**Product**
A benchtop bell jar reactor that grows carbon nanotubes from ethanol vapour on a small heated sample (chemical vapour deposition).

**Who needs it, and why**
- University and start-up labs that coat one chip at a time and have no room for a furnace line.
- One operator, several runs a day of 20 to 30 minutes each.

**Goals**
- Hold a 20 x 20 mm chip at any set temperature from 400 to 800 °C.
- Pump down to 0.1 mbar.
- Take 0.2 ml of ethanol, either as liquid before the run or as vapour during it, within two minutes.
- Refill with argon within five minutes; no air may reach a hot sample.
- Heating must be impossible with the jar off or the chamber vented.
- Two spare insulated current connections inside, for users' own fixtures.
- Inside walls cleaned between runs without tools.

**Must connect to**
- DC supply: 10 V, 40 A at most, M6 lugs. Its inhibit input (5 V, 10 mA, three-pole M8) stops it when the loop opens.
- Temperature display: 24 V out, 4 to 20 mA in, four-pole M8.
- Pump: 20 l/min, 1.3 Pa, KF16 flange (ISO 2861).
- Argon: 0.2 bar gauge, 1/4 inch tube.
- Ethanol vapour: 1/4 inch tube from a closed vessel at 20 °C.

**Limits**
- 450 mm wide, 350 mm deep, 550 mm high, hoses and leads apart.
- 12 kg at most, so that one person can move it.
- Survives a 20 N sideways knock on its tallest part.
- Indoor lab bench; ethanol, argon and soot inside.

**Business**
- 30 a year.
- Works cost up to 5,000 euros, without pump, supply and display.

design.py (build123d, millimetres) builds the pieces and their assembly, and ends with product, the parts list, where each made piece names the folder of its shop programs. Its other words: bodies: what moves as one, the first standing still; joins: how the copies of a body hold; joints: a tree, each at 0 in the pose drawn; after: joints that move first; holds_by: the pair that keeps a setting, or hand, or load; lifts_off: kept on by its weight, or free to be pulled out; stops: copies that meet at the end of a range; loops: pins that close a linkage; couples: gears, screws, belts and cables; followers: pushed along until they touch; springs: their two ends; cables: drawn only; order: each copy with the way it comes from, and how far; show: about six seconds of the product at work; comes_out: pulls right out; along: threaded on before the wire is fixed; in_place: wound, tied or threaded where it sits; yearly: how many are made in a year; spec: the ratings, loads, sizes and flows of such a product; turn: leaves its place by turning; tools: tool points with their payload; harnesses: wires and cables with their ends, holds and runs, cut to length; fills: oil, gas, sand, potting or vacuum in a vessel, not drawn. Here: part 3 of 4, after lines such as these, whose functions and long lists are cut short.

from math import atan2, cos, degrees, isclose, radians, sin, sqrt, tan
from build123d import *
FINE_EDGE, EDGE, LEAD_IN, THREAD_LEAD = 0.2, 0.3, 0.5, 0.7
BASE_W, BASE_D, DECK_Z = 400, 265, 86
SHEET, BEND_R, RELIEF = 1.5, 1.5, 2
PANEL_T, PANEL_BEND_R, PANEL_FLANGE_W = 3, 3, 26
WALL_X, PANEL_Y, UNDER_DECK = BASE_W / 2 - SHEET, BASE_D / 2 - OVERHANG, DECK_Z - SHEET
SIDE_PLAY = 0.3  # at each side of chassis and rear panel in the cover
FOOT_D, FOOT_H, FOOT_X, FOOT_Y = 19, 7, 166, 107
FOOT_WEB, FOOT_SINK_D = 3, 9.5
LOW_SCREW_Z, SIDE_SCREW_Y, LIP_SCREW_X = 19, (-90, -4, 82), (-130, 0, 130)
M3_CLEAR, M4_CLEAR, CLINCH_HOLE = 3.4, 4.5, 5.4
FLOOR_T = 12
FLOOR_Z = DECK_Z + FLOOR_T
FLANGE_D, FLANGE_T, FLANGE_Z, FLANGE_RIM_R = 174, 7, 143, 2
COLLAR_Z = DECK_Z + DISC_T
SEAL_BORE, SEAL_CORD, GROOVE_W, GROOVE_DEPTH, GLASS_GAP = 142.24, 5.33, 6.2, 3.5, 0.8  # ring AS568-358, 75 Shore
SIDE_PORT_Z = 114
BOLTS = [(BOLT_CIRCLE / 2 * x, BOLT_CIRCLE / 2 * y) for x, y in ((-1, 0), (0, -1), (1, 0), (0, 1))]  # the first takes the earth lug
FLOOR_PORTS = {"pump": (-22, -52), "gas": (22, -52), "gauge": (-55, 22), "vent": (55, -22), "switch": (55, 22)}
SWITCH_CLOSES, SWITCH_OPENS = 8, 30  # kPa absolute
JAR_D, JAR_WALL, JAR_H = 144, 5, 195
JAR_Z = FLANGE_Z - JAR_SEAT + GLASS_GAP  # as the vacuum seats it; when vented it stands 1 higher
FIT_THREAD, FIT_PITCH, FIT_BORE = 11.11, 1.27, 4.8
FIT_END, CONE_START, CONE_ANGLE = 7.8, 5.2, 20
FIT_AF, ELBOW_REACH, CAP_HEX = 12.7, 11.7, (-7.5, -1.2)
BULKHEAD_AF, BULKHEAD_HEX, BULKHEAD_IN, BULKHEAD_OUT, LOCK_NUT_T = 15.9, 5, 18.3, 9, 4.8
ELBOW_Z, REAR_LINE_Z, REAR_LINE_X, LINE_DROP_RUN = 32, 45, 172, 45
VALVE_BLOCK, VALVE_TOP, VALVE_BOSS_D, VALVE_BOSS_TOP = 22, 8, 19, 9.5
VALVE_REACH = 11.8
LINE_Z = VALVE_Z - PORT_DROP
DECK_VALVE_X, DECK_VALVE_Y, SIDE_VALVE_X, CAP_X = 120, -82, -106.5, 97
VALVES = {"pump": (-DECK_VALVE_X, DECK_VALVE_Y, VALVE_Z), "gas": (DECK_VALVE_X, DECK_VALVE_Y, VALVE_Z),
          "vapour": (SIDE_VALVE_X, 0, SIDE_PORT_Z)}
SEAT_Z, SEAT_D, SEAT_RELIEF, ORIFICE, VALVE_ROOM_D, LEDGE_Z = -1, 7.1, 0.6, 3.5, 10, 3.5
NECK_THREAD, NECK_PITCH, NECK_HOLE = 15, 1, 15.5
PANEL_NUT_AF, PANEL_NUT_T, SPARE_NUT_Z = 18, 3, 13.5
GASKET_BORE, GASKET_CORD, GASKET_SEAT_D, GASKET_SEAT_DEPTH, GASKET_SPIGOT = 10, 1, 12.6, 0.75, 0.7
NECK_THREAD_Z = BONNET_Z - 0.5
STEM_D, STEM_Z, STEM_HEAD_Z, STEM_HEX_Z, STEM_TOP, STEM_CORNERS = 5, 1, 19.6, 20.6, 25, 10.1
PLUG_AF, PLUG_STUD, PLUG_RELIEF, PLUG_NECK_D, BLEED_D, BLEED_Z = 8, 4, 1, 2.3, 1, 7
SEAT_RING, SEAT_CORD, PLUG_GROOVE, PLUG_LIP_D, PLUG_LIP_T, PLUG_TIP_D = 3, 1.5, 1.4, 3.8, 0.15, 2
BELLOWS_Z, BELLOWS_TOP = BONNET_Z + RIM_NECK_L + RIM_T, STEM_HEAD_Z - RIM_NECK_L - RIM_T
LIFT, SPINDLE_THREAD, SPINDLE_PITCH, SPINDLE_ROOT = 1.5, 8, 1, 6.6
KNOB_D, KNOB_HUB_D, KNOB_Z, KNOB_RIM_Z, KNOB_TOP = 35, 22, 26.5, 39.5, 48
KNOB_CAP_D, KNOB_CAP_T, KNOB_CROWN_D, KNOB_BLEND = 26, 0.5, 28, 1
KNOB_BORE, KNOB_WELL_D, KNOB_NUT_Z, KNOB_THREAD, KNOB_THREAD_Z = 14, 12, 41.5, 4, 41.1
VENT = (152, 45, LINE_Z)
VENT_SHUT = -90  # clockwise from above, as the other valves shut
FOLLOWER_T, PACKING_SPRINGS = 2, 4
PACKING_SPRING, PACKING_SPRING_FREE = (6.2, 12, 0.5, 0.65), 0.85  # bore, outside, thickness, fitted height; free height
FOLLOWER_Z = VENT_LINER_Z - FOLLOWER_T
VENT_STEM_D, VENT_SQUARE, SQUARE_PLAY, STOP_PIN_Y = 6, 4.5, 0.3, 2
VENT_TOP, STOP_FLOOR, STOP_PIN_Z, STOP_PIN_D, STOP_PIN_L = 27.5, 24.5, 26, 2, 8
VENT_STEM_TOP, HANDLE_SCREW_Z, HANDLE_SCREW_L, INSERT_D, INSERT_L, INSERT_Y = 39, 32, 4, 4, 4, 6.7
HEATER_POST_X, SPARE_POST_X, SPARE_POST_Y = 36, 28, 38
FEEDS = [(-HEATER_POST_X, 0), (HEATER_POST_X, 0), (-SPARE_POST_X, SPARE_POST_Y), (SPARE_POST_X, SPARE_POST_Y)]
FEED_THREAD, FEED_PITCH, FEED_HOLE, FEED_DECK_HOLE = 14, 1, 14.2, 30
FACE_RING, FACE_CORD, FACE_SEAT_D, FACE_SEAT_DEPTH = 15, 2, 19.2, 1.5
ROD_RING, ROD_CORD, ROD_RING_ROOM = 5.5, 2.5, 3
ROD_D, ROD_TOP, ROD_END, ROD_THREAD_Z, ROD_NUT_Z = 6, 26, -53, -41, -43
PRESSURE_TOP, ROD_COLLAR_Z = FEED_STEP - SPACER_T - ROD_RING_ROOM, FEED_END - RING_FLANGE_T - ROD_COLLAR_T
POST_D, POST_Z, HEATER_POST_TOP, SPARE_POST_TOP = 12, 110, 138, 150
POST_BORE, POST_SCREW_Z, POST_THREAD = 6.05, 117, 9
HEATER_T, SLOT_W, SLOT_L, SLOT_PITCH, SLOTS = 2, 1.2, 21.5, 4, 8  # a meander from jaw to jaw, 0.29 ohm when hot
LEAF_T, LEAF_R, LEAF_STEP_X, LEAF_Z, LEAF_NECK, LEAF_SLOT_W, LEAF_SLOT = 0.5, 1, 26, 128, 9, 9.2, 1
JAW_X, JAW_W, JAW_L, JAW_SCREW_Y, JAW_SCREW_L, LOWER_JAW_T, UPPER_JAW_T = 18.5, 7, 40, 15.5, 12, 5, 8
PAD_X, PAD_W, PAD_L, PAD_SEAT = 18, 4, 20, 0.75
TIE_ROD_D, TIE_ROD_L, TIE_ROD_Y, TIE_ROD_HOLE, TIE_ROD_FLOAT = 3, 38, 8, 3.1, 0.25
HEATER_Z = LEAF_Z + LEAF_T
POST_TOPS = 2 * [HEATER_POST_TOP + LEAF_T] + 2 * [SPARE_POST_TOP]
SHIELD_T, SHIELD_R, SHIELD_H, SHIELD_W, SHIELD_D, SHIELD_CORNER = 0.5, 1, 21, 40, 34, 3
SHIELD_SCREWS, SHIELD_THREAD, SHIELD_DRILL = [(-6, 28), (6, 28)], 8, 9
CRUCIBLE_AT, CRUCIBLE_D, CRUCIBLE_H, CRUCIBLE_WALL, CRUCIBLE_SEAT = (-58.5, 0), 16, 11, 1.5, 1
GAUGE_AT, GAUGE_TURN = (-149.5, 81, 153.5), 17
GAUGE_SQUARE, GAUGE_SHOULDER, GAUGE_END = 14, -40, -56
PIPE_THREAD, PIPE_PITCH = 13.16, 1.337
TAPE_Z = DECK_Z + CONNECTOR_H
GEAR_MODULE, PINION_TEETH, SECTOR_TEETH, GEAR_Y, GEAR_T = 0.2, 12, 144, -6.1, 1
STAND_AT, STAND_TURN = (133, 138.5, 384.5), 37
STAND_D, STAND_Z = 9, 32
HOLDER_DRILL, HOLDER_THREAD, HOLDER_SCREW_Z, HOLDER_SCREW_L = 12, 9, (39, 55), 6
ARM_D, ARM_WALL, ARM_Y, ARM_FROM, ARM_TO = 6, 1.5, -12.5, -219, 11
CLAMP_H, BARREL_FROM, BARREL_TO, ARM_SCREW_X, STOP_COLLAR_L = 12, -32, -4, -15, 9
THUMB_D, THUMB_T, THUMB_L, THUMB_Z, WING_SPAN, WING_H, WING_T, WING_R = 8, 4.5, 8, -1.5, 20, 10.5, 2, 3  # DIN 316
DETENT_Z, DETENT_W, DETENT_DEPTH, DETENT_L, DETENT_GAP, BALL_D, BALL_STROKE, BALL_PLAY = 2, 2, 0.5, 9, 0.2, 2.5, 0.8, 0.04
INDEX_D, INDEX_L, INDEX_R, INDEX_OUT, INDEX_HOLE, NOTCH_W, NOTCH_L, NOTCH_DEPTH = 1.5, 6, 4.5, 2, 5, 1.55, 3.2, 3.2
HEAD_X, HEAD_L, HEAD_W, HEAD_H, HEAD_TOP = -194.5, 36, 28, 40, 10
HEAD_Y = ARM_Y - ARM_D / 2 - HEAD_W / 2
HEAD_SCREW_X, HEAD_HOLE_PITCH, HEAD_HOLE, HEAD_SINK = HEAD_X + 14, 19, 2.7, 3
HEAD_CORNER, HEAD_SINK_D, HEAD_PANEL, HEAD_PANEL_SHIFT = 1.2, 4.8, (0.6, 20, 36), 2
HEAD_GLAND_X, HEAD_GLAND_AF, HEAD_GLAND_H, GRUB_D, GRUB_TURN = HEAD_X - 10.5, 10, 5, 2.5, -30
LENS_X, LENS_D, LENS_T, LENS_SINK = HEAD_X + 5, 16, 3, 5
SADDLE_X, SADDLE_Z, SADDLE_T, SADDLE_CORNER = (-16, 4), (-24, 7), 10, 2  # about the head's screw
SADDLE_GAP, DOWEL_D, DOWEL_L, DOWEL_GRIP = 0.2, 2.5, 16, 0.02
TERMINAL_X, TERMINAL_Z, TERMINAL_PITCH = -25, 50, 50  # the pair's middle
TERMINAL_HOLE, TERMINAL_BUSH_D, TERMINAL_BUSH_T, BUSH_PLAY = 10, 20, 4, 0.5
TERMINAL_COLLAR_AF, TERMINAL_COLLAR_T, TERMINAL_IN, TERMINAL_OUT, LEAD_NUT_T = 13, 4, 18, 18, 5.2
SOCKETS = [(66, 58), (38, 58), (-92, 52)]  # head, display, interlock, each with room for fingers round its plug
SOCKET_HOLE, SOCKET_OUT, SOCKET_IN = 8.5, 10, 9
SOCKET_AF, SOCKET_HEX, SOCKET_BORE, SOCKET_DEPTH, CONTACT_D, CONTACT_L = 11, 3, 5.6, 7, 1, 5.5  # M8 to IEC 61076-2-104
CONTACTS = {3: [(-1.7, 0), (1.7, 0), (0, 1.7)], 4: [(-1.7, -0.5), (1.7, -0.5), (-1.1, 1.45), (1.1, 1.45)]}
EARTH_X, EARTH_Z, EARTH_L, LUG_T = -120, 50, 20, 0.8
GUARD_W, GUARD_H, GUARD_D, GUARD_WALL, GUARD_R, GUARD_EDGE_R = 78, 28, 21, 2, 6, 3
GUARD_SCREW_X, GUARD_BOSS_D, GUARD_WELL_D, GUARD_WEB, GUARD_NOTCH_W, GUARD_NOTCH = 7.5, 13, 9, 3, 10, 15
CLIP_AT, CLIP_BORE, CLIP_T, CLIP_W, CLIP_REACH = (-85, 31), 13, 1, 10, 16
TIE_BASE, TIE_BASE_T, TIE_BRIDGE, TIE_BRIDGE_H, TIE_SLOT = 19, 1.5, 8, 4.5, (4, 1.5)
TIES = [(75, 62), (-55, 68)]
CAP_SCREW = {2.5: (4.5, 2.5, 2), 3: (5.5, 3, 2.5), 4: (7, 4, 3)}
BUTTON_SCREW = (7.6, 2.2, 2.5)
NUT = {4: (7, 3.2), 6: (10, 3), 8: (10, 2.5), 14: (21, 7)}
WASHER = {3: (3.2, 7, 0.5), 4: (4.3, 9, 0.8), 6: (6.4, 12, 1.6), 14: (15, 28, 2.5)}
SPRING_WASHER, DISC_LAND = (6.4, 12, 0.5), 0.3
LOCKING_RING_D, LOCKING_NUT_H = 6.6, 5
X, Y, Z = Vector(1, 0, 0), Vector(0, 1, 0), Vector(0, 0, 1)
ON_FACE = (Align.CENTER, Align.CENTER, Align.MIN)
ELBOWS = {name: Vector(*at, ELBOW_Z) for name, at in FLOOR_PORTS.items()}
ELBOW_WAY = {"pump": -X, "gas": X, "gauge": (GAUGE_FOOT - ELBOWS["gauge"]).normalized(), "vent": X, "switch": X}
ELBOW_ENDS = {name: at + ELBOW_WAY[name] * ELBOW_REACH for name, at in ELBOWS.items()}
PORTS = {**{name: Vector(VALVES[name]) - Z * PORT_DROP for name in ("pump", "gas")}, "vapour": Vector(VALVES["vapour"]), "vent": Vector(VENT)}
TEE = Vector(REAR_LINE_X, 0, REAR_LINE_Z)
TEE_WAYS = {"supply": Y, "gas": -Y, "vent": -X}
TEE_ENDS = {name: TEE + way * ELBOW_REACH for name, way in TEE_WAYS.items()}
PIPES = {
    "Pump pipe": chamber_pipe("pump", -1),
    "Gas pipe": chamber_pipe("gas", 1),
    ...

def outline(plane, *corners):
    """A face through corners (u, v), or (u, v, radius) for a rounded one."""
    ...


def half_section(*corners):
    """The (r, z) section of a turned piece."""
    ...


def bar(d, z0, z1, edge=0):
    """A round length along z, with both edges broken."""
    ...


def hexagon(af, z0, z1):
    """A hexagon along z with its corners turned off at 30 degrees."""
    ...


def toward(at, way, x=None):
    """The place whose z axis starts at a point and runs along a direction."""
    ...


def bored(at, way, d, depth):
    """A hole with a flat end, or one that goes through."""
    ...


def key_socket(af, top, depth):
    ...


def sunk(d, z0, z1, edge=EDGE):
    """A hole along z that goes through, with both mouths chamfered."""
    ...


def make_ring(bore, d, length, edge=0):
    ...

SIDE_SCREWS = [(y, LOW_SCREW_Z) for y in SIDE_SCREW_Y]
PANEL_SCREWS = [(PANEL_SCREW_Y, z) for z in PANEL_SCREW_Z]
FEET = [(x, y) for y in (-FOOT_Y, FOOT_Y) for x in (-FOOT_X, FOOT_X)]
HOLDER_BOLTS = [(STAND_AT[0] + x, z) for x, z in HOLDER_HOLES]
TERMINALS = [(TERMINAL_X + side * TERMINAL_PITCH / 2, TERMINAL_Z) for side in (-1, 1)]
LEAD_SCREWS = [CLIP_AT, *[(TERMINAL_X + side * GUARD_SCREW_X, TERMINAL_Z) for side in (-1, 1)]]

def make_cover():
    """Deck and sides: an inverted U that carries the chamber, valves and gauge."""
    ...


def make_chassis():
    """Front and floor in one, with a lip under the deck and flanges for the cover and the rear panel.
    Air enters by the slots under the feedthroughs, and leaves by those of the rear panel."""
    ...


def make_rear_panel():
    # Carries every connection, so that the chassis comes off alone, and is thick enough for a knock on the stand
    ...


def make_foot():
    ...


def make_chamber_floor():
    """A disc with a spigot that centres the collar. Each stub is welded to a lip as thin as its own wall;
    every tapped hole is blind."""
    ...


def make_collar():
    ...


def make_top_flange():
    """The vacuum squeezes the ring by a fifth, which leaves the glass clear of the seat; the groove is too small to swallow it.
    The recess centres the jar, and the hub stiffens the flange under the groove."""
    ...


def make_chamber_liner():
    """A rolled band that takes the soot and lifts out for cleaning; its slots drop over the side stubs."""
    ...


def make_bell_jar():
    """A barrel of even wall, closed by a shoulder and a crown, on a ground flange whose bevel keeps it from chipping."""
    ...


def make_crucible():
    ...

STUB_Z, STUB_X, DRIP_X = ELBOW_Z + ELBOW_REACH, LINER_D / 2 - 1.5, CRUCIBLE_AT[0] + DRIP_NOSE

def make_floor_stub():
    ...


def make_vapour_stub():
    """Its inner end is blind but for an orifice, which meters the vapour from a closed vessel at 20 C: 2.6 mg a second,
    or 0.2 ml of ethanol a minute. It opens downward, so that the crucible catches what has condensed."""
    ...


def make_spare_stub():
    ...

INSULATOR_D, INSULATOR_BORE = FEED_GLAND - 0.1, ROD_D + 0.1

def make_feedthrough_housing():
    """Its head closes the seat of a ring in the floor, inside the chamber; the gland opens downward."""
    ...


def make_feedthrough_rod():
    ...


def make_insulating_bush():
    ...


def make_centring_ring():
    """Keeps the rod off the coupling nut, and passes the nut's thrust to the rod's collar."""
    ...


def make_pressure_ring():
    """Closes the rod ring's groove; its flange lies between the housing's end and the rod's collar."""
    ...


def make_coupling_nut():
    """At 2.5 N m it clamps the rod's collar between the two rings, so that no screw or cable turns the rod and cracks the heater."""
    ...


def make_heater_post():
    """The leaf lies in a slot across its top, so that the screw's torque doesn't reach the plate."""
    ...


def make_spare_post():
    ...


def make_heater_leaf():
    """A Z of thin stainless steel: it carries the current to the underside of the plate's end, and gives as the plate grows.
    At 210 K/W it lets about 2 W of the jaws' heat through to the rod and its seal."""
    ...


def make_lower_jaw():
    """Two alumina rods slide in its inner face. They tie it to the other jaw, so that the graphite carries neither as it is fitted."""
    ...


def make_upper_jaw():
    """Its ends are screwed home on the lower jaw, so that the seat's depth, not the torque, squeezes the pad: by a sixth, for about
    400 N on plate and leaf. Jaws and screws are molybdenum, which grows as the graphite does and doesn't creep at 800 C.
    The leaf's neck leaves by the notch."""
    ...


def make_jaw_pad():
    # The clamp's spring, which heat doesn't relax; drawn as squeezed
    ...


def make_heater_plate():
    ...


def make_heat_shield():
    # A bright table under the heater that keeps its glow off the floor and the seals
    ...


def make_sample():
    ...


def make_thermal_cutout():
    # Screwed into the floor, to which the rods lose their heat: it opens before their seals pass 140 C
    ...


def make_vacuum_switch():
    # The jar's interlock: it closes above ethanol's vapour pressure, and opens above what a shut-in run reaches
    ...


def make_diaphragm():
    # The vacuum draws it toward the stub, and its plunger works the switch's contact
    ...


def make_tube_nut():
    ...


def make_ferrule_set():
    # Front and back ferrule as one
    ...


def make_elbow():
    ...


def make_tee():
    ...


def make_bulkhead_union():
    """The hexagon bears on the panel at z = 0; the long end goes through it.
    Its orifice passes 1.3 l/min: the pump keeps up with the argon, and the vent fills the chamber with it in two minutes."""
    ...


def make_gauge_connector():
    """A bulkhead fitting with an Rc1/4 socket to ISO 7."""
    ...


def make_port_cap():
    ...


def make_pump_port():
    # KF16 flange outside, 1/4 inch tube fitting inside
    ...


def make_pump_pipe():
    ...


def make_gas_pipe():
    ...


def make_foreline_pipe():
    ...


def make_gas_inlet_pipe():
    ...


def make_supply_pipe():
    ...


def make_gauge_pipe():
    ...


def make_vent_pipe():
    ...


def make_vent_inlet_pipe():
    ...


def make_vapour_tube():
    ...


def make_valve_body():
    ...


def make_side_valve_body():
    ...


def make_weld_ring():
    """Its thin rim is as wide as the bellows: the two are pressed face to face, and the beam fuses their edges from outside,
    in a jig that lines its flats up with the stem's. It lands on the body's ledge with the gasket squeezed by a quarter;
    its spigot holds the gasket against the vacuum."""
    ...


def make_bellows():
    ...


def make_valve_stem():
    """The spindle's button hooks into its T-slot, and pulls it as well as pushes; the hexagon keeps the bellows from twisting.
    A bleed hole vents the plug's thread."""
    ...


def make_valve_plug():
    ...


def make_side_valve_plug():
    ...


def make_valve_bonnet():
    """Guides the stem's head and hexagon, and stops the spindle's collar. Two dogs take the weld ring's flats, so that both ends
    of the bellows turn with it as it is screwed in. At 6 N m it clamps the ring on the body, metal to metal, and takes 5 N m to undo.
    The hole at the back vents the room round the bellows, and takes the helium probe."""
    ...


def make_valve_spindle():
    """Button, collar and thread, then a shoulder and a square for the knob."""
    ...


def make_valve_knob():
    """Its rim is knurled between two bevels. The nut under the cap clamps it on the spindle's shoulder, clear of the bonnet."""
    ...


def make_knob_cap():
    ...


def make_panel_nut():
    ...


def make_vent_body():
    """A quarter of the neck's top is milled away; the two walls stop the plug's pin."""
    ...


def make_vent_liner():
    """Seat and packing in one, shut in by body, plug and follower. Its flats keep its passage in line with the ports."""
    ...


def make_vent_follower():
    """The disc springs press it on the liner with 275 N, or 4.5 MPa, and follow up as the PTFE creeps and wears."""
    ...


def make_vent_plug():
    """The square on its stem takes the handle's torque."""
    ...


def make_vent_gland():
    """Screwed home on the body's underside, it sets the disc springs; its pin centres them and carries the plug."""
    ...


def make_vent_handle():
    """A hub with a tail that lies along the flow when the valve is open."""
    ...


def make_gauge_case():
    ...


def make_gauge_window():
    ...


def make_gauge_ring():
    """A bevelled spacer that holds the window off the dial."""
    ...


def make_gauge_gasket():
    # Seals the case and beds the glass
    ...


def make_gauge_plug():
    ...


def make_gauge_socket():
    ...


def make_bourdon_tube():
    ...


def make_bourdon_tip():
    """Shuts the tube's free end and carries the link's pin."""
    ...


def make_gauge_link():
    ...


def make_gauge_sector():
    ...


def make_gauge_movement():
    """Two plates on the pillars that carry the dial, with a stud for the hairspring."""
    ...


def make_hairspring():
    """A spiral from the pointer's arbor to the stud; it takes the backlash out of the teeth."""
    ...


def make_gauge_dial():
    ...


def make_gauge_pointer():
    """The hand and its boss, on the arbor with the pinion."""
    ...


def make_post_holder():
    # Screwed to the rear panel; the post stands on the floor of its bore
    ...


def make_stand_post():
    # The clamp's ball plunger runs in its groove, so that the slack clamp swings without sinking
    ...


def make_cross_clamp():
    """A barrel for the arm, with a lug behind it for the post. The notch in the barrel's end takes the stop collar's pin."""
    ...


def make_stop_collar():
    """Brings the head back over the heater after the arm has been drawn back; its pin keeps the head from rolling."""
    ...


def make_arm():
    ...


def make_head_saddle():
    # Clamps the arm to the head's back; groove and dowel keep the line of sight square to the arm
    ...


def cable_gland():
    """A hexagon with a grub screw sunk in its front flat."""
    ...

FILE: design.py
def make_thermometer_head():
    """Looks down through its lens; drawn in the stand's frame."""
    bottom, front = HEAD_TOP - HEAD_H, HEAD_Y - HEAD_W / 2
    with BuildPart() as p:
        with Locations((HEAD_X, HEAD_Y, bottom)):
            Box(HEAD_L, HEAD_W, HEAD_H, align=ON_FACE)
        fillet(p.edges().filter_by(Axis.Z), HEAD_CORNER)
        with Locations(Pos(HEAD_GLAND_X, HEAD_Y, HEAD_TOP) * Rot(0, 0, GRUB_TURN)):
            add(cable_gland())
        with Locations((HEAD_X - HEAD_L / 2, HEAD_Y + HEAD_PANEL_SHIFT, bottom + HEAD_H / 2)):
            Box(*HEAD_PANEL, mode=Mode.SUBTRACT)
        add(bored((LENS_X, HEAD_Y, bottom), Z, LENS_D, LENS_SINK), mode=Mode.SUBTRACT)
        for z in (0, -HEAD_HOLE_PITCH):
            add(bored((HEAD_SCREW_X, front, z), Y, HEAD_HOLE, HEAD_W), mode=Mode.SUBTRACT)
            add(bored((HEAD_SCREW_X, front, z), Y, HEAD_SINK_D, HEAD_SINK), mode=Mode.SUBTRACT)
    return p.part


def make_thermometer_lens():
    # Plano-convex
    with BuildPart() as p:
        with BuildSketch(Plane.XZ):
            with BuildLine():
                TangentArc((0, -LENS_T), (LENS_D / 2, -LENS_T / 2), tangent=(1, 0))
                Polyline((LENS_D / 2, -LENS_T / 2), (LENS_D / 2, 0), (0, 0), (0, -LENS_T))
            make_face()
        revolve(axis=Axis.Z)
    return p.part


# Rear connections; z runs outward from the panel's outer face, y downward

def make_terminal_stud():
    with BuildPart() as p:
        add(bar(ROD_D, -TERMINAL_IN, TERMINAL_OUT, THREAD_LEAD))
        add(hexagon(TERMINAL_COLLAR_AF, TERMINAL_BUSH_T, TERMINAL_BUSH_T + TERMINAL_COLLAR_T))
    return p.part


def make_terminal_bush():
    with BuildPart() as p:
        add(bar(TERMINAL_BUSH_D, 0, TERMINAL_BUSH_T, EDGE))
        add(bar(TERMINAL_HOLE - BUSH_PLAY, BUSH_PLAY - PANEL_T, TERMINAL_BUSH_T, EDGE))
        add(sunk(INSULATOR_BORE, BUSH_PLAY - PANEL_T, TERMINAL_BUSH_T), mode=Mode.SUBTRACT)
    return p.part


def make_insulating_washer():
    return make_ring(INSULATOR_BORE, TERMINAL_BUSH_D, TERMINAL_BUSH_T, EDGE)


def make_terminal_guard():
    # Keeps tools and fingers off the 40 A studs; the leads leave by the notches
    screws = [(-GUARD_SCREW_X, 0), (GUARD_SCREW_X, 0)]
    with BuildPart() as p:
        with BuildSketch():
            RectangleRounded(GUARD_W, GUARD_H, GUARD_R)
        extrude(amount=GUARD_D)
        fillet(p.edges().group_by(Axis.Z)[-1], GUARD_EDGE_R)
        offset(amount=-GUARD_WALL, openings=p.faces().sort_by(Axis.Z)[0])
        with Locations(*screws):
            Cylinder(GUARD_BOSS_D / 2, GUARD_D, align=ON_FACE)
        with Locations(*[(*at, GUARD_D) for at in screws]):
            CounterBoreHole(M4_CLEAR / 2, GUARD_WELL_D / 2, GUARD_D - GUARD_WEB)
        with BuildSketch(Plane.XZ.offset(-GUARD_H / 2)):
            with GridLocations(TERMINAL_PITCH, 0, 2, 1):
                SlotOverall(2 * GUARD_NOTCH, GUARD_NOTCH_W, rotation=90)
        extrude(amount=GUARD_WALL, mode=Mode.SUBTRACT)
    return p.part


def make_lead_clip():
    # Takes the pull of the supply leads off the studs
    middle = (CLIP_REACH, CLIP_T + CLIP_BORE / 2)
    with BuildPart() as p:
        with BuildSketch(Plane.YZ):
            with Locations((-CLIP_W / 2, 0)):
                Rectangle(CLIP_REACH + CLIP_W / 2, 2 * CLIP_T, align=Align.MIN)
            with Locations(middle):
                Circle(CLIP_BORE / 2 + CLIP_T)
                Circle(CLIP_BORE / 2, mode=Mode.SUBTRACT)
        extrude(amount=CLIP_W / 2, both=True)
        Hole(M4_CLEAR / 2)
    return p.part


def make_tie_mount():
    # Holds the interlock's wires under the deck
    with BuildPart() as p:
        Box(TIE_BASE, TIE_BASE, TIE_BASE_T, align=ON_FACE)
        Box(TIE_BRIDGE, TIE_BRIDGE, TIE_BRIDGE_H, align=ON_FACE)
        with Locations((0, 0, TIE_BASE_T)):
            Box(TIE_BRIDGE, *TIE_SLOT, align=ON_FACE, mode=Mode.SUBTRACT)
    return p.part


def panel_socket(poles):
    floor = SOCKET_OUT - SOCKET_DEPTH
    with BuildPart() as p:
        add(bar(8, -SOCKET_IN, SOCKET_OUT, EDGE))
        add(hexagon(SOCKET_AF, 0, SOCKET_HEX))
        add(bar(SOCKET_BORE, floor, SOCKET_OUT), mode=Mode.SUBTRACT)
        with Locations(*[(*at, floor) for at in CONTACTS[poles]]):
            Cylinder(CONTACT_D / 2, CONTACT_L, align=ON_FACE)
    return p.part


def make_signal_socket():
    return panel_socket(4)


def make_interlock_socket():
    # Three poles, so that the display's 24 V plug can't go in
    return panel_socket(3)


# Standard parts

def make_cap_screw(d, length, vent=0):
    head_d, head_h, af = CAP_SCREW[d]
    with BuildPart() as p:
        add(bar(d, -length, 1, 0.12 * d))
        add(bar(head_d, 0, head_h))
        add(key_socket(af, head_h, 0.55 * head_h), mode=Mode.SUBTRACT)
        if vent:
            Hole(vent / 2)
    return p.part


def make_button_screw(length):
    head_d, head_h, af = BUTTON_SCREW
    with BuildPart() as p:
        add(bar(4, -length, 1, 0.48))
        revolve(half_section((0, 0), (head_d / 2, 0), (head_d / 2, 0.35), (2.4, head_h, 1.5), (0, head_h)), Axis.Z)
        add(key_socket(af, head_h, 1.3), mode=Mode.SUBTRACT)
    return p.part


def make_set_screw(d, length):
    with BuildPart() as p:
        add(bar(d, -length, 0, 0.12 * d))
        add(key_socket(d / 2, 0, 0.39 * length), mode=Mode.SUBTRACT)
    return p.part


def make_thumb_screw():
    # Its wings give the fingers 0.6 N m, which holds 6 N at the head
    hub, tip = THUMB_D / 2, WING_SPAN / 2
    with BuildPart() as p:
        add(bar(4, -THUMB_L, 1, 0.48))
        add(bar(THUMB_D, 0, THUMB_T, LEAD_IN))
        for side in (-1, 1):
            extrude(outline(Plane.XZ, (0, 1), (side * hub, 1), (side * tip, THUMB_T, WING_R), (side * tip, WING_H, WING_R),
                            (side * hub, WING_H, WING_R)), WING_T / 2, both=True)
    return p.part


def make_ball_plunger():
    # The sleeve, with its mouth at z = 0; the spring inside is left out
    r = (BALL_D + BALL_PLAY) / 2
    with BuildPart() as p:
        add(bar(4, 0, DETENT_L, 0.48))
        add(key_socket(2, DETENT_L, 2), mode=Mode.SUBTRACT)
        with BuildSketch(Plane.XZ):
            with Locations((0, (BALL_D - BALL_STROKE) / 2)):
                SlotCenterToCenter(BALL_STROKE, 2 * r, rotation=90)
            split(bisect_by=Plane.YZ)
        revolve(axis=Axis.Z, mode=Mode.SUBTRACT)
    return p.part


def make_plunger_ball():
    with BuildPart() as p:
        Sphere(BALL_D / 2)
    return p.part


def make_disc_spring(bore, d, thickness, height):
    """As fitted, with its outer rim on z = 0."""
    inner, outer = bore / 2, d / 2
    with BuildPart() as p:
        revolve(half_section((outer - DISC_LAND, 0), (outer, 0), (outer, thickness), (inner + DISC_LAND, height), (inner, height),
                             (inner, height - thickness)), Axis.Z)
    return p.part


def make_nut(d, af, height):
    with BuildPart() as p:
        add(hexagon(af, 0, height))
        Hole(d / 2)
    return p.part


def make_knob_nut():
    with BuildPart() as p:
        add(make_nut(KNOB_THREAD, *NUT[KNOB_THREAD]))
        add(bar(LOCKING_RING_D, 0, LOCKING_NUT_H, LEAD_IN))
        Hole(KNOB_THREAD / 2)
    return p.part


def make_spring_pin():
    with BuildPart() as p:
        add(make_ring(STOP_PIN_D - 0.8, STOP_PIN_D + 0.04, STOP_PIN_L))
        Box(0.2, STOP_PIN_D, STOP_PIN_L, align=(Align.CENTER, Align.MIN, Align.MIN), mode=Mode.SUBTRACT)
    return p.part


def make_clinch_nut():
    with BuildPart() as p:
        add(bar(7.9, 0, 2))
        add(bar(CLINCH_HOLE, -0.9, 0))
        Hole(2)
    return p.part


def make_insert():
    with BuildPart() as p:
        add(bar(INSERT_D, -INSERT_L, 0))
        Hole(1.5)
    return p.part


def make_o_ring(bore, cord):
    with BuildPart() as p:
        Torus((bore + cord) / 2, cord / 2)
    return p.part


# Places

GAUGE = Pos(GAUGE_AT) * Rot(0, 0, GAUGE_TURN)
STAND = Pos(STAND_AT) * Rot(0, 0, STAND_TURN)
GAUGE_WAY, ARM_WAY, ARM_SIDE = (-Y).rotate(Axis.Z, GAUGE_TURN), X.rotate(Axis.Z, STAND_TURN), Y.rotate(Axis.Z, STAND_TURN)
AT_VALVES, AT_SEATS = [Pos(at) for at in VALVES.values()], [Pos(PORTS[name]) for name in VALVES]
SEAT_SIDE = {"pump": X, "gas": -X, "vapour": X}  # the port under each seat faces the chamber
AT_FEEDS = [Pos(x, y, FLOOR_Z) for x, y in FEEDS]
HEATER_ENDS = [Rot(0, 0, 180), Rot(0, 0, 0)]
AT_JAW_SCREWS = [end * Pos(JAW_X, y, LEAF_Z + UPPER_JAW_T) for end in HEATER_ENDS for y in (-JAW_SCREW_Y, JAW_SCREW_Y)]
AT_DETENT, BALL_OUT = STAND * toward((-STAND_D / 2 - DETENT_GAP, 0, DETENT_Z), -X), DETENT_GAP + DETENT_DEPTH


def on_rear(x, z):
    return toward((x, PANEL_Y, z), Y, X)


def point(place, x=0, y=0, z=0):
    return (place * Pos(x, y, z)).position


def in_series(top, count, height):
    """Places of disc springs that face each other in turn, from a face downward; the upper one's outer rim is up."""
    return [top * (Pos(0, 0, -(k + 1) * height) if k % 2 else Pos(0, 0, -k * height) * Rot(180, 0, 0)) for k in range(count)]


AT_TERMINALS, AT_SOCKETS = [on_rear(*at) for at in TERMINALS], [on_rear(*at) for at in SOCKETS]
AT_EARTH, AT_PUMP_PORT, AT_GAS_PORT = on_rear(EARTH_X, EARTH_Z), on_rear(-REAR_LINE_X, REAR_LINE_Z), on_rear(REAR_LINE_X, REAR_LINE_Z)
TERMINAL_NUT_Z = -PANEL_T - TERMINAL_BUSH_T - WASHER[6][2] - NUT[6][1]
EARTH_NUT_Z = -PANEL_T - NUT[4][1]
ROD_LUG_Z, LEAD_LUG_Z = ROD_NUT_Z - NUT[6][1], TERMINAL_BUSH_T + TERMINAL_COLLAR_T
# A spring washer keeps each 40 A lug tight as it warms and cools, on the rods and the terminal studs
LUG_BACKS = [*[at * toward((0, 0, ROD_LUG_Z - LUG_T), -Z, X) for at in AT_FEEDS[:2]],
             *[at * toward((0, 0, TERMINAL_NUT_Z - LUG_T), -Z, X) for at in AT_TERMINALS],
             *[at * Pos(0, 0, LEAD_LUG_Z + LUG_T + WASHER[6][2]) for at in AT_TERMINALS]]
AT_CLIP, AT_SWITCH = on_rear(*CLIP_AT), toward(ELBOW_ENDS["switch"], ELBOW_WAY["switch"], Z)
AT_TIES = [toward((*at, UNDER_DECK), -Z, Y) for at in TIES]
AT_SADDLE = STAND * toward((HEAD_SCREW_X, ARM_Y - ARM_D / 2 + SADDLE_GAP, 0), -Y, X)
WASHER_SEATS = [*[Pos(*at, z) for at, z in zip(FEEDS, POST_TOPS)], *[Pos(*at, FLOOR_Z + SHIELD_T) for at in SHIELD_SCREWS]]

# Case screws: where the head bears, the way out, and the thickness that is clamped
CASE_SCREWS = [(Vector(side * BASE_W / 2, y, z), X * side, SHEET + SIDE_PLAY + under)
               for row, under in ((PANEL_SCREWS, PANEL_T), (SIDE_SCREWS, SHEET)) for side in (-1, 1) for y, z in row]
CASE_SCREWS += [(Vector(x, PANEL_Y, LOW_SCREW_Z), Y, PANEL_T + SHEET) for x in LIP_SCREW_X]

# Ferrule joints: the tube's end, the way out of the fitting, the tube
JOINTS = {
    **{f"{name} stub": (at + Z * ELBOW_REACH, Z, f"Floor stub-{k}") for k, (name, at) in enumerate(ELBOWS.items(), 1)},
    **{f"{name} elbow": (at, ELBOW_WAY[name], "Vacuum switch-1" if name == "switch" else f"{name.title()} pipe-1")
       for name, at in ELBOW_ENDS.items()},
    **{f"{name} {end}": (PORTS[name] + SEAT_SIDE[name] * side * VALVE_REACH, SEAT_SIDE[name] * side, f"{tube}-1")
       for name, tubes in (("pump", ("Pump pipe", "Foreline pipe")), ("gas", ("Gas pipe", "Gas inlet pipe")),
                           ("vapour", ("Vapour stub", "Vapour tube")))
       for end, side, tube in zip(("inner", "outer"), (1, -1), tubes)},
    "vent inner": (PIPES["Vent pipe"][-1], Y, "Vent pipe-1"),
    "vent outer": (PIPES["Vent inlet pipe"][0], -Y, "Vent inlet pipe-1"),
    "gauge connector": (PIPES["Gauge pipe"][-1], -Z, "Gauge pipe-1"),
    "pump port": (PIPES["Foreline pipe"][-1], -Y, "Foreline pipe-1"),
    "gas union": (PIPES["Supply pipe"][-1], -Y, "Supply pipe-1"),
    "gas port": (point(AT_GAS_PORT, z=BULKHEAD_OUT), Y, None),
    **{f"{name} tee": (TEE_ENDS[name], TEE_WAYS[name], f"{tube} pipe-1")
       for name, tube in (("supply", "Supply"), ("gas", "Gas inlet"), ("vent", "Vent inlet"))},
    "cap": (Vector(CAP_X, 0, SIDE_PORT_Z), -X, "Spare stub-1"),
}
AT_JOINTS = [toward(at, way, X if way.Z else Z.cross(way)) for at, way, _ in JOINTS.values()]


def each(piece, places, z=0):
    """Copies of a piece, each moved by z along its place's axis."""
    return [place * Pos(0, 0, z) * piece for place in places]


if __name__ == "__main__":
    clinch_nut, case_screw, panel_nut = make_clinch_nut(), make_button_screw(8), make_panel_nut()
    vented_screw, small_set_screw = make_cap_screw(3, 8, vent=0.8), make_set_screw(3, 3)
    brass_nut, lock_nut = make_nut(6, *NUT[6]), make_nut(FIT_THREAD, BULKHEAD_AF, LOCK_NUT_T)
    assembly = Compound(children=[
        Location() * make_cover(),  # Cover-1
        Location() * make_chassis(),  # Chassis-1
        Location() * make_rear_panel(),  # Rear panel-1
        *each(case_screw, [toward(at, way) for at, way, _ in CASE_SCREWS]),  # Case screw
        *each(clinch_nut, [toward(at - way * grip, -way) for at, way, grip in CASE_SCREWS]),  # Clinch nut
        *each(make_foot(), [Pos(at) for at in FEET]),  # Foot
        *each(case_screw, [toward((*at, FOOT_H - FOOT_WEB), -Z) for at in FEET]),  # Case screw
        *each(clinch_nut, [Pos(at) for at in FEET], FOOT_H + SHEET),  # Clinch nut
        AT_CLIP * make_lead_clip(),  # Lead clip-1
        on_rear(TERMINAL_X, TERMINAL_Z) * make_terminal_guard(),  # Terminal guard-1
        *each(case_screw, [AT_CLIP], 2 * CLIP_T),  # Case screw
        *each(case_screw, [on_rear(*at) for at in LEAD_SCREWS[1:]], GUARD_WEB),  # Case screw
        *each(clinch_nut, [toward((x, PANEL_Y, z), -Y) for x, z in LEAD_SCREWS], PANEL_T),  # Clinch nut
        *each(make_tie_mount(), AT_TIES),  # Tie mount

        Pos(0, 0, DECK_Z) * make_chamber_floor(),  # Chamber floor-1
        Pos(0, 0, COLLAR_Z) * make_collar(),  # Collar-1
        Pos(0, 0, FLANGE_Z - FLANGE_T) * make_top_flange(),  # Top flange-1
        *each(make_floor_stub(), [Pos(at) for at in FLOOR_PORTS.values()], STUB_Z),  # Floor stub
        toward((DRIP_X, 0, SIDE_PORT_Z), -X, -Z) * make_vapour_stub(),  # Vapour stub-1
        toward((STUB_X, 0, SIDE_PORT_Z), X) * make_spare_stub(),  # Spare stub-1
        *each(make_cap_screw(4, 8), [toward((*at, UNDER_DECK), -Z) for at in BOLTS], WASHER[4][2]),  # Chamber bolt
        *each(make_ring(*WASHER[4]), [toward((*at, UNDER_DECK), -Z) for at in BOLTS[1:]]),  # Chamber washer
        Pos(0, 0, JAR_Z - (GROOVE_DEPTH + GLASS_GAP) / 2) * make_o_ring(SEAL_BORE, SEAL_CORD),  # Jar seal-1
        Pos(0, 0, JAR_Z) * make_bell_jar(),  # Bell jar-1
        Pos(*CRUCIBLE_AT, FLOOR_Z - CRUCIBLE_SEAT) * make_crucible(),  # Crucible-1
        Pos(0, 0, DECK_Z) * make_thermal_cutout(),  # Thermal cutout-1
        AT_SWITCH * make_vacuum_switch(),  # Vacuum switch-1
        AT_SWITCH * make_diaphragm(),  # Diaphragm-1
        Pos(0, 0, FLOOR_Z) * make_chamber_liner(),  # Chamber liner-1

        *each(make_feedthrough_housing(), AT_FEEDS),  # Feedthrough housing
        *each(make_o_ring(FACE_RING, FACE_CORD), AT_FEEDS, -FACE_SEAT_DEPTH / 2),  # Housing seal
        *each(make_ring(*WASHER[14]), AT_FEEDS, -FLOOR_T - WASHER[14][2]),  # Mounting washer
        *each(make_nut(FEED_THREAD, *NUT[14]), AT_FEEDS, -FLOOR_T - WASHER[14][2] - NUT[14][1]),  # Mounting nut
        *each(make_insulating_bush(), AT_FEEDS),  # Insulating bush
        *each(make_feedthrough_rod(), AT_FEEDS),  # Feedthrough rod
        *each(make_centring_ring(), AT_FEEDS),  # Centring ring
        *each(make_o_ring(ROD_RING, ROD_CORD), AT_FEEDS, PRESSURE_TOP + ROD_RING_ROOM / 2),  # Rod seal
        *each(make_pressure_ring(), AT_FEEDS),  # Pressure ring
        *each(make_coupling_nut(), AT_FEEDS),  # Coupling nut
        *each(brass_nut, AT_FEEDS[:2], ROD_LUG_Z),  # Terminal nut
        *each(brass_nut, LUG_BACKS[:2], SPRING_WASHER[2]),  # Terminal nut

        *each(make_heater_post(), [end * Pos(HEATER_POST_X, 0) for end in HEATER_ENDS], POST_Z),  # Heater post
        *each(make_spare_post(), [Pos(at) for at in FEEDS[2:]], POST_Z),  # Spare post
        *each(small_set_screw, [end * toward((HEATER_POST_X, 0, POST_SCREW_Z), -Y) for end in HEATER_ENDS], POST_D / 2),  # Post set screw
        *each(small_set_screw, [toward((*at, POST_SCREW_Z), -Y) for at in FEEDS[2:]], POST_D / 2),  # Post set screw
        *each(make_heater_leaf(), HEATER_ENDS),  # Heater leaf
        *each(make_lower_jaw(), [end * Pos(JAW_X, 0) for end in HEATER_ENDS], LEAF_Z - LOWER_JAW_T),  # Lower jaw
        *each(make_upper_jaw(), [end * Pos(JAW_X, 0) for end in HEATER_ENDS], LEAF_Z),  # Upper jaw
        Pos(0, 0, HEATER_Z) * make_heater_plate(),  # Heater plate-1
        Pos(0, 0, HEATER_Z + HEATER_T) * make_sample(),  # Sample-1
        Pos(0, 0, FLOOR_Z) * make_heat_shield(),  # Heat shield-1
        *each(make_ring(*WASHER[3]), WASHER_SEATS),  # Post washer
        *each(vented_screw, WASHER_SEATS, WASHER[3][2]),  # Vented screw
        *each(bar(TIE_ROD_D, 0, TIE_ROD_L, FINE_EDGE),
              [toward((-TIE_ROD_L / 2, y, LEAF_Z - LOWER_JAW_T / 2), X) for y in (-TIE_ROD_Y, TIE_ROD_Y)]),  # Tie rod
        *each(make_jaw_pad(), [end * Pos(PAD_X, 0) for end in HEATER_ENDS], HEATER_Z + HEATER_T),  # Jaw pad
        *each(make_cap_screw(3, JAW_SCREW_L), AT_JAW_SCREWS),  # Jaw screw

        *each(make_valve_body(), [toward(PORTS[name], Z, -SEAT_SIDE[name]) for name in ("pump", "gas")]),  # Valve body
        toward(PORTS["vapour"], Z, -SEAT_SIDE["vapour"]) * make_side_valve_body(),  # Side valve body-1
        *each(make_o_ring(GASKET_BORE, GASKET_CORD), AT_VALVES, LEDGE_Z - GASKET_SEAT_DEPTH / 2),  # Valve gasket
        *each(make_weld_ring(), AT_VALVES, LEDGE_Z),  # Weld ring
        *each(make_bellows(), AT_VALVES, BELLOWS_Z),  # Bellows
        *each(make_valve_stem(), AT_VALVES),  # Valve stem
        *each(make_valve_plug(), AT_SEATS[:2]),  # Valve plug
        AT_SEATS[2] * make_side_valve_plug(),  # Side valve plug-1
        *each(make_o_ring(SEAT_RING, SEAT_CORD), AT_SEATS, SEAT_Z - PLUG_GROOVE / 2),  # Seat ring
        *each(make_valve_bonnet(), AT_VALVES),  # Valve bonnet
        *each(make_valve_spindle(), AT_VALVES),  # Valve spindle
        *each(make_valve_knob(), AT_VALVES),  # Valve knob
        *each(make_knob_nut(), AT_VALVES, KNOB_NUT_Z),  # Knob nut
        *each(make_knob_cap(), AT_VALVES, KNOB_TOP - KNOB_CAP_T),  # Knob cap
        *each(panel_nut, [*AT_SEATS[:2], Pos(VENT)], DECK_Z - LINE_Z),  # Panel nut
        *each(panel_nut, [AT_VALVES[2] * Pos(0, 0, SPARE_NUT_Z), AT_PUMP_PORT * Pos(0, 0, -PANEL_T - PANEL_NUT_T)]),  # Panel nut

        toward(VENT, Z, Y) * make_vent_body(),  # Vent body-1
        toward(VENT, Z, Y) * make_vent_liner(),  # Vent liner-1
        Pos(VENT) * make_vent_plug(),  # Vent plug-1
        Pos(VENT) * Pos(0, 0, FOLLOWER_Z) * make_vent_follower(),  # Vent follower-1
        *each(make_disc_spring(*PACKING_SPRING), in_series(Pos(VENT) * Pos(0, 0, FOLLOWER_Z), PACKING_SPRINGS, PACKING_SPRING[3])),  # Packing spring
        Pos(VENT) * make_vent_gland(),  # Vent gland-1
        Pos(VENT) * toward((0, STOP_PIN_Y, STOP_PIN_Z), -Y, X) * make_spring_pin(),  # Stop pin-1
        Pos(VENT) * make_vent_handle(),  # Vent handle-1
        Pos(VENT) * toward((0, INSERT_Y, HANDLE_SCREW_Z), Y) * make_insert(),  # Handle insert-1
        Pos(VENT) * toward((0, VENT_SQUARE / 2 + HANDLE_SCREW_L, HANDLE_SCREW_Z), Y) * make_set_screw(3, HANDLE_SCREW_L),  # Handle set screw-1

        *each(make_tube_nut(), AT_JOINTS),  # Tube nut
        *each(make_ferrule_set(), AT_JOINTS),  # Ferrule set
        *each(make_elbow(), [toward(at, Z, ELBOW_WAY[name]) for name, at in ELBOWS.items()]),  # Elbow
        Pos(TEE) * make_tee(),  # Tee-1
        AT_GAS_PORT * make_bulkhead_union(),  # Bulkhead union-1
        Pos(*GAUGE_AT[:2], DECK_Z) * make_gauge_connector(),  # Gauge connector-1
        *each(lock_nut, [AT_GAS_PORT], -PANEL_T - LOCK_NUT_T),  # Lock nut
        *each(lock_nut, [Pos(*GAUGE_AT[:2], UNDER_DECK)], -LOCK_NUT_T),  # Lock nut
        AT_JOINTS[-1] * make_port_cap(),  # Port cap-1
        AT_PUMP_PORT * make_pump_port(),  # Pump port-1
        Pos(PIPES["Pump pipe"][0]) * make_pump_pipe(),  # Pump pipe-1
        Pos(PIPES["Gas pipe"][0]) * make_gas_pipe(),  # Gas pipe-1
        Pos(PIPES["Foreline pipe"][0]) * make_foreline_pipe(),  # Foreline pipe-1
        Pos(PIPES["Gas inlet pipe"][0]) * make_gas_inlet_pipe(),  # Gas inlet pipe-1
        toward(PIPES["Supply pipe"][0], Y) * make_supply_pipe(),  # Supply pipe-1
        Pos(PIPES["Gauge pipe"][0]) * make_gauge_pipe(),  # Gauge pipe-1
        Pos(PIPES["Vent pipe"][0]) * make_vent_pipe(),  # Vent pipe-1
        Pos(PIPES["Vent inlet pipe"][0]) * make_vent_inlet_pipe(),  # Vent inlet pipe-1
        Pos(JOINTS["vapour outer"][0]) * make_vapour_tube(),  # Vapour tube-1

        GAUGE * make_gauge_case(),  # Gauge case-1
        GAUGE * make_gauge_window(),  # Gauge window-1
        GAUGE * make_gauge_ring(),  # Gauge ring-1
        GAUGE * make_gauge_gasket(),  # Gauge gasket-1
        GAUGE * make_gauge_plug(),  # Gauge plug-1
        GAUGE * make_gauge_socket(),  # Gauge socket-1
        GAUGE * make_bourdon_tube(),  # Bourdon tube-1
        GAUGE * make_bourdon_tip(),  # Bourdon tip-1
        GAUGE * make_gauge_link(),  # Gauge link-1
        GAUGE * make_gauge_sector(),  # Gauge sector-1
        GAUGE * make_gauge_movement(),  # Gauge movement-1
        GAUGE * make_hairspring(),  # Hairspring-1
        GAUGE * make_gauge_dial(),  # Gauge dial-1
        GAUGE * make_gauge_pointer(),  # Gauge pointer-1
        Pos(*GAUGE_AT[:2], TAPE_Z) * make_ring(PIPE_THREAD, PIPE_THREAD + 0.5, GAUGE_AT[2] + GAUGE_SHOULDER - TAPE_Z),  # Thread tape-1

        Pos(STAND_AT[:2]) * make_post_holder(),  # Post holder-1
        *each(make_button_screw(10), [toward((x, PANEL_Y - PANEL_T, z), -Y) for x, z in HOLDER_BOLTS]),  # Holder screw
        *each(make_set_screw(4, HOLDER_SCREW_L), [toward((*STAND_AT[:2], z), Y) for z in HOLDER_SCREW_Z],
              STAND_D / 2 + HOLDER_SCREW_L),  # Holder set screw
        Pos(*STAND_AT[:2], STAND_Z) * make_stand_post(),  # Stand post-1
        STAND * make_cross_clamp(),  # Cross clamp-1
        STAND * toward((0, STAND_D / 2 + THUMB_L, THUMB_Z), Y, X) * make_thumb_screw(),  # Thumb screw-1
        AT_DETENT * make_ball_plunger(),  # Ball plunger-1
        AT_DETENT * Pos(0, 0, BALL_D / 2 - BALL_OUT) * make_plunger_ball(),  # Plunger ball-1
        STAND * toward((ARM_FROM, ARM_Y, 0), X, Y) * make_arm(),  # Arm-1
        STAND * toward((BARREL_TO, ARM_Y, 0), X, -Z) * make_stop_collar(),  # Stop collar-1
        STAND * toward((BARREL_TO - INDEX_OUT, ARM_Y, INDEX_R), X) * bar(INDEX_D, 0, INDEX_L, INDEX_D / 10),  # Index pin-1
        *each(small_set_screw, [STAND * toward((ARM_SCREW_X, ARM_Y, 0), -Y),
                                STAND * toward((BARREL_TO + STOP_COLLAR_L / 2, ARM_Y, 0), -Z)], CLAMP_H / 2),  # Arm set screw
        STAND * make_thermometer_head(),  # Thermometer head-1
        STAND * Pos(LENS_X, HEAD_Y, HEAD_TOP - HEAD_H + LENS_SINK) * make_thermometer_lens(),  # Thermometer lens-1
        STAND * toward((HEAD_SCREW_X, HEAD_Y - HEAD_W / 2 + HEAD_SINK, 0), -Y) * make_cap_screw(2.5, 35),  # Head screw-1
        AT_SADDLE * make_head_saddle(),  # Head saddle-1
        AT_SADDLE * Pos(0, -HEAD_HOLE_PITCH, -SADDLE_T) * bar(DOWEL_D, 0, DOWEL_L, EDGE),  # Head dowel-1

        *each(make_terminal_stud(), AT_TERMINALS),  # Terminal stud
        *each(make_terminal_bush(), AT_TERMINALS),  # Terminal bush
        *each(make_insulating_washer(), AT_TERMINALS, -PANEL_T - TERMINAL_BUSH_T),  # Insulating washer
        *each(make_ring(*WASHER[6]), AT_TERMINALS, TERMINAL_NUT_Z + NUT[6][1]),  # Terminal washer
        *each(brass_nut, AT_TERMINALS, TERMINAL_NUT_Z),  # Terminal nut
        *each(brass_nut, LUG_BACKS[2:4], SPRING_WASHER[2]),  # Terminal nut
        *each(make_ring(*WASHER[6]), AT_TERMINALS, LEAD_LUG_Z + LUG_T),  # Terminal washer
        *each(make_ring(*SPRING_WASHER), LUG_BACKS),  # Spring washer
        *each(make_nut(6, NUT[6][0], LEAD_NUT_T), LUG_BACKS[4:], SPRING_WASHER[2]),  # Lead nut
        AT_EARTH * Pos(0, 0, (EARTH_L - PANEL_T) / 2) * bar(4, -EARTH_L, 0, 0.48),  # Earth stud-1
        *each(make_nut(4, *NUT[4]), [AT_EARTH * Pos(0, 0, z)
                                     for z in (0, EARTH_NUT_Z, NUT[4][1] + LUG_T, EARTH_NUT_Z - LUG_T - NUT[4][1])]),  # Earth nut
        *each(make_signal_socket(), AT_SOCKETS[:2]),  # Signal socket
        AT_SOCKETS[2] * make_interlock_socket(),  # Interlock socket-1
        *each(make_nut(8, *NUT[8]), AT_SOCKETS, -PANEL_T - NUT[8][1]),  # Socket nut
    ])


# The product

def made(name, material, finish, *threads, **more):
    return {name: {"folder": name.lower().replace(" ", "_"), "material": material, "finish": finish,
                   **({"threads": list(threads)} if threads else {}), **more}}


def bought(name, what, material, finish, *threads, **more):
    return {name: {"bought": what, "material": material, "finish": finish, **({"threads": list(threads)} if threads else {}), **more}}


def male(d, pitch, start, end, way=Z):
    return {"male": True, "d": d, "pitch": pitch, "from": way * start, "to": way * end}


def female(d, pitch, start, end, way=Z):
    return {**male(d, pitch, start, end, way), "male": False}


def fitting_thread(reach, way, start=None):
    return male(FIT_THREAD, FIT_PITCH, reach + 2 if start is None else start, reach + FIT_END, way)


def body_threads(rise):
    return fitting_thread(VALVE_REACH, X), fitting_thread(VALVE_REACH, -X), female(NECK_THREAD, NECK_PITCH, VALVE_BOSS_TOP + rise, NECK_THREAD_Z + rise)


def plug_thread(rise):
    return male(3, 0.5, STEM_Z + rise + PLUG_RELIEF, STEM_Z + rise + PLUG_STUD)


def disc_spring(sizes, free):
    bore, d, thickness, _ = sizes
    return f"disc spring {d} x {bore} x {thickness}, {free} high when free"


def named(piece, *numbers):
    return [f"{piece}-{k}" for k in numbers]


def put(copies, way, travel=30):
    return {"put": [copies] if isinstance(copies, str) else copies, "from": way, "travel": travel}


def aside(name, first, *steps):
    return {"group": name, "steps": [{"put": [first]}, *steps]}


def nuts_on(*ends):
    """Ferrules and nut go on a fitting first; the tube is pushed in through them."""
    return [put(f"{piece}-{list(JOINTS).index(end) + 1}", JOINTS[end][1], 12) for end in ends for piece in ("Ferrule set", "Tube nut")]


def valve_steps(k):
    """The spindle is hooked into the welded cartridge and screwed up into the bonnet until the dogs take the ring;
    all is then screwed in as one, on the greased gasket."""
    return [put(f"Valve gasket-{k}", Z),
            aside(f"cartridge {k}", f"Valve stem-{k}",
                  *[put(copy, -Z) for copy in (f"Bellows-{k}", f"Weld ring-{k}", VALVE_PLUGS[k], f"Seat ring-{k}")],
                  put(f"Valve spindle-{k}", X, 12), put(f"Valve bonnet-{k}", Z, 45)),
            put(f"@cartridge {k}", Z)]


def knob_steps(k):
    return [put(f"{piece}-{k}", Z) for piece in ("Valve knob", "Knob nut", "Knob cap")]


def elbow_steps(name):
    return [aside(f"{name} elbow", f"Elbow-{list(ELBOWS).index(name) + 1}", *nuts_on(f"{name} stub", f"{name} elbow")),
            put(f"@{name} elbow", -ELBOW_WAY[name])]


def line_steps(name, way, travel, body, *inside):
    """A valve with its two pipes and its elbow is made up aside, and goes in as one."""
    ends = (f"{name} inner", f"{name} outer")
    return [aside(f"{name} line", body, *inside, *nuts_on(*ends), *[put(JOINTS[end][2], JOINTS[end][1], 20) for end in ends],
                  *elbow_steps(name)),
            put(f"@{name} line", way, travel)]


def case_steps(piece, numbers, side):
    """Case screws from outside (side 1), or their clinch nuts from inside (side -1)."""
    rows = [(way, [k for k in numbers if CASE_SCREWS[k - 1][1] == way]) for way in (-X, X, Y)]
    return [put(named(piece, *row), way * side, 12) for way, row in rows if row]


def hinge(name, on, moves, at, axis, span, **more):
    return {"name": name, "type": "hinge", "on": on, "moves": moves, "at": at, "axis": axis, "range": span, **more}


def in_gauge(x, z):
    return point(GAUGE, x, GEAR_Y - GEAR_T, z)


def flow(medium, gauge_bar, start, end, valve, opened, shut):
    return {"of": medium, "bar": gauge_bar, "in": start, "out": end,
            "open": {"vent valve": VENT_SHUT, valve: opened}, "shut": {"vent valve": VENT_SHUT, valve: shut}}

def lug(on, size, at, out, row):
    return {"on": on, "by": f"ring {size}", "at": at, "out": out, "row": row}


S304, S316, STEEL = "stainless steel 304", "stainless steel 316L", "stainless steel"
ALUMINIUM, COPPER, BRASS = "aluminium 6061-T6", "copper OFHC", "brass C360"
GAUGE_UNIT = "Bourdon vacuum gauge 63, 0 to -0.1 MPa, R1/4 below"
SWITCH_UNIT = f"diaphragm vacuum switch on a 1/4 inch tube stub, closes at {SWITCH_CLOSES}, opens at {SWITCH_OPENS} kPa absolute, 42 V 2 A"
PLUNGER_UNIT = f"spring ball plunger M4x{DETENT_L}, 8.5 to 14 N"
THERMOMETER_UNIT = "infrared thermometer head, 2 um, 300 to 1000 C, 24 V 1 W, 4-20 mA"
GAUGE_PIECES = ["Gauge case", "Gauge window", "Gauge ring", "Gauge gasket", "Gauge plug", "Gauge socket", "Bourdon tube", "Bourdon tip",
                "Gauge link", "Gauge sector", "Gauge movement", "Hairspring", "Gauge dial", "Gauge pointer"]
WETTED = ["Bell jar", "Collar", "Chamber floor", "Top flange", "Floor stub", "Vapour stub", "Spare stub", "Jar seal", "Chamber liner",
          "Crucible", "Feedthrough housing", "Housing seal", "Insulating bush", "Rod seal", "Feedthrough rod", "Heater post", "Spare post",
          "Post set screw", "Post washer", "Vented screw", "Heater leaf", "Lower jaw", "Upper jaw", "Heater plate", "Heat shield",
          "Jaw screw", "Jaw pad", "Tie rod", "Valve body", "Side valve body", "Valve gasket", "Weld ring", "Bellows", "Valve stem",
          "Valve plug", "Side valve plug", "Seat ring", "Vent body", "Vent liner", "Vent plug",
          "Ferrule set", "Elbow", "Port cap", "Pump port", "Pump pipe", "Foreline pipe", "Gas pipe", "Gauge pipe", "Vent pipe",
          "Vapour tube", "Gauge connector", "Gauge socket", "Bourdon tube", "Vacuum switch", "Diaphragm"]
VALVE_NUMBERS = list(enumerate(VALVES, 1))
VALVE_BODIES, VALVE_PLUGS = ({1: f"Valve {piece}-1", 2: f"Valve {piece}-2", 3: f"Side valve {piece}-1"} for piece in ("body", "plug"))
FOUR = (1, 2, 3, 4)
FLOOR_STUBS = named("Floor stub", *range(1, len(FLOOR_PORTS) + 1))
# Numbers of the case screws and their clinch nuts
ON_PANEL, ON_CHASSIS, ON_FEET, ON_CLIP, ON_GUARD = range(1, 5), range(5, 14), range(14, 18), 18, (19, 20)
FULL_OPEN, THROTTLED = 360 * LIFT / SPINDLE_PITCH, 200
HEATER_AMPS, HEATER_VOLTS = 40, 10  # the supply's limits
KNOB_TORQUE, HANDLE_TORQUE = 1.5, 1.2  # a hand's full torque against the stops
KNOCK, SEAT_FORCE = 20, 200
SWING, JAR_LIFT = -40, 120
HALF_TURNS = [-180, 180]  # clamp and arm turn all round; the cable follows half a turn each way
HEAD_GAP = STAND_AT[2] + HEAD_TOP - HEAD_H - JAR_Z - JAR_H
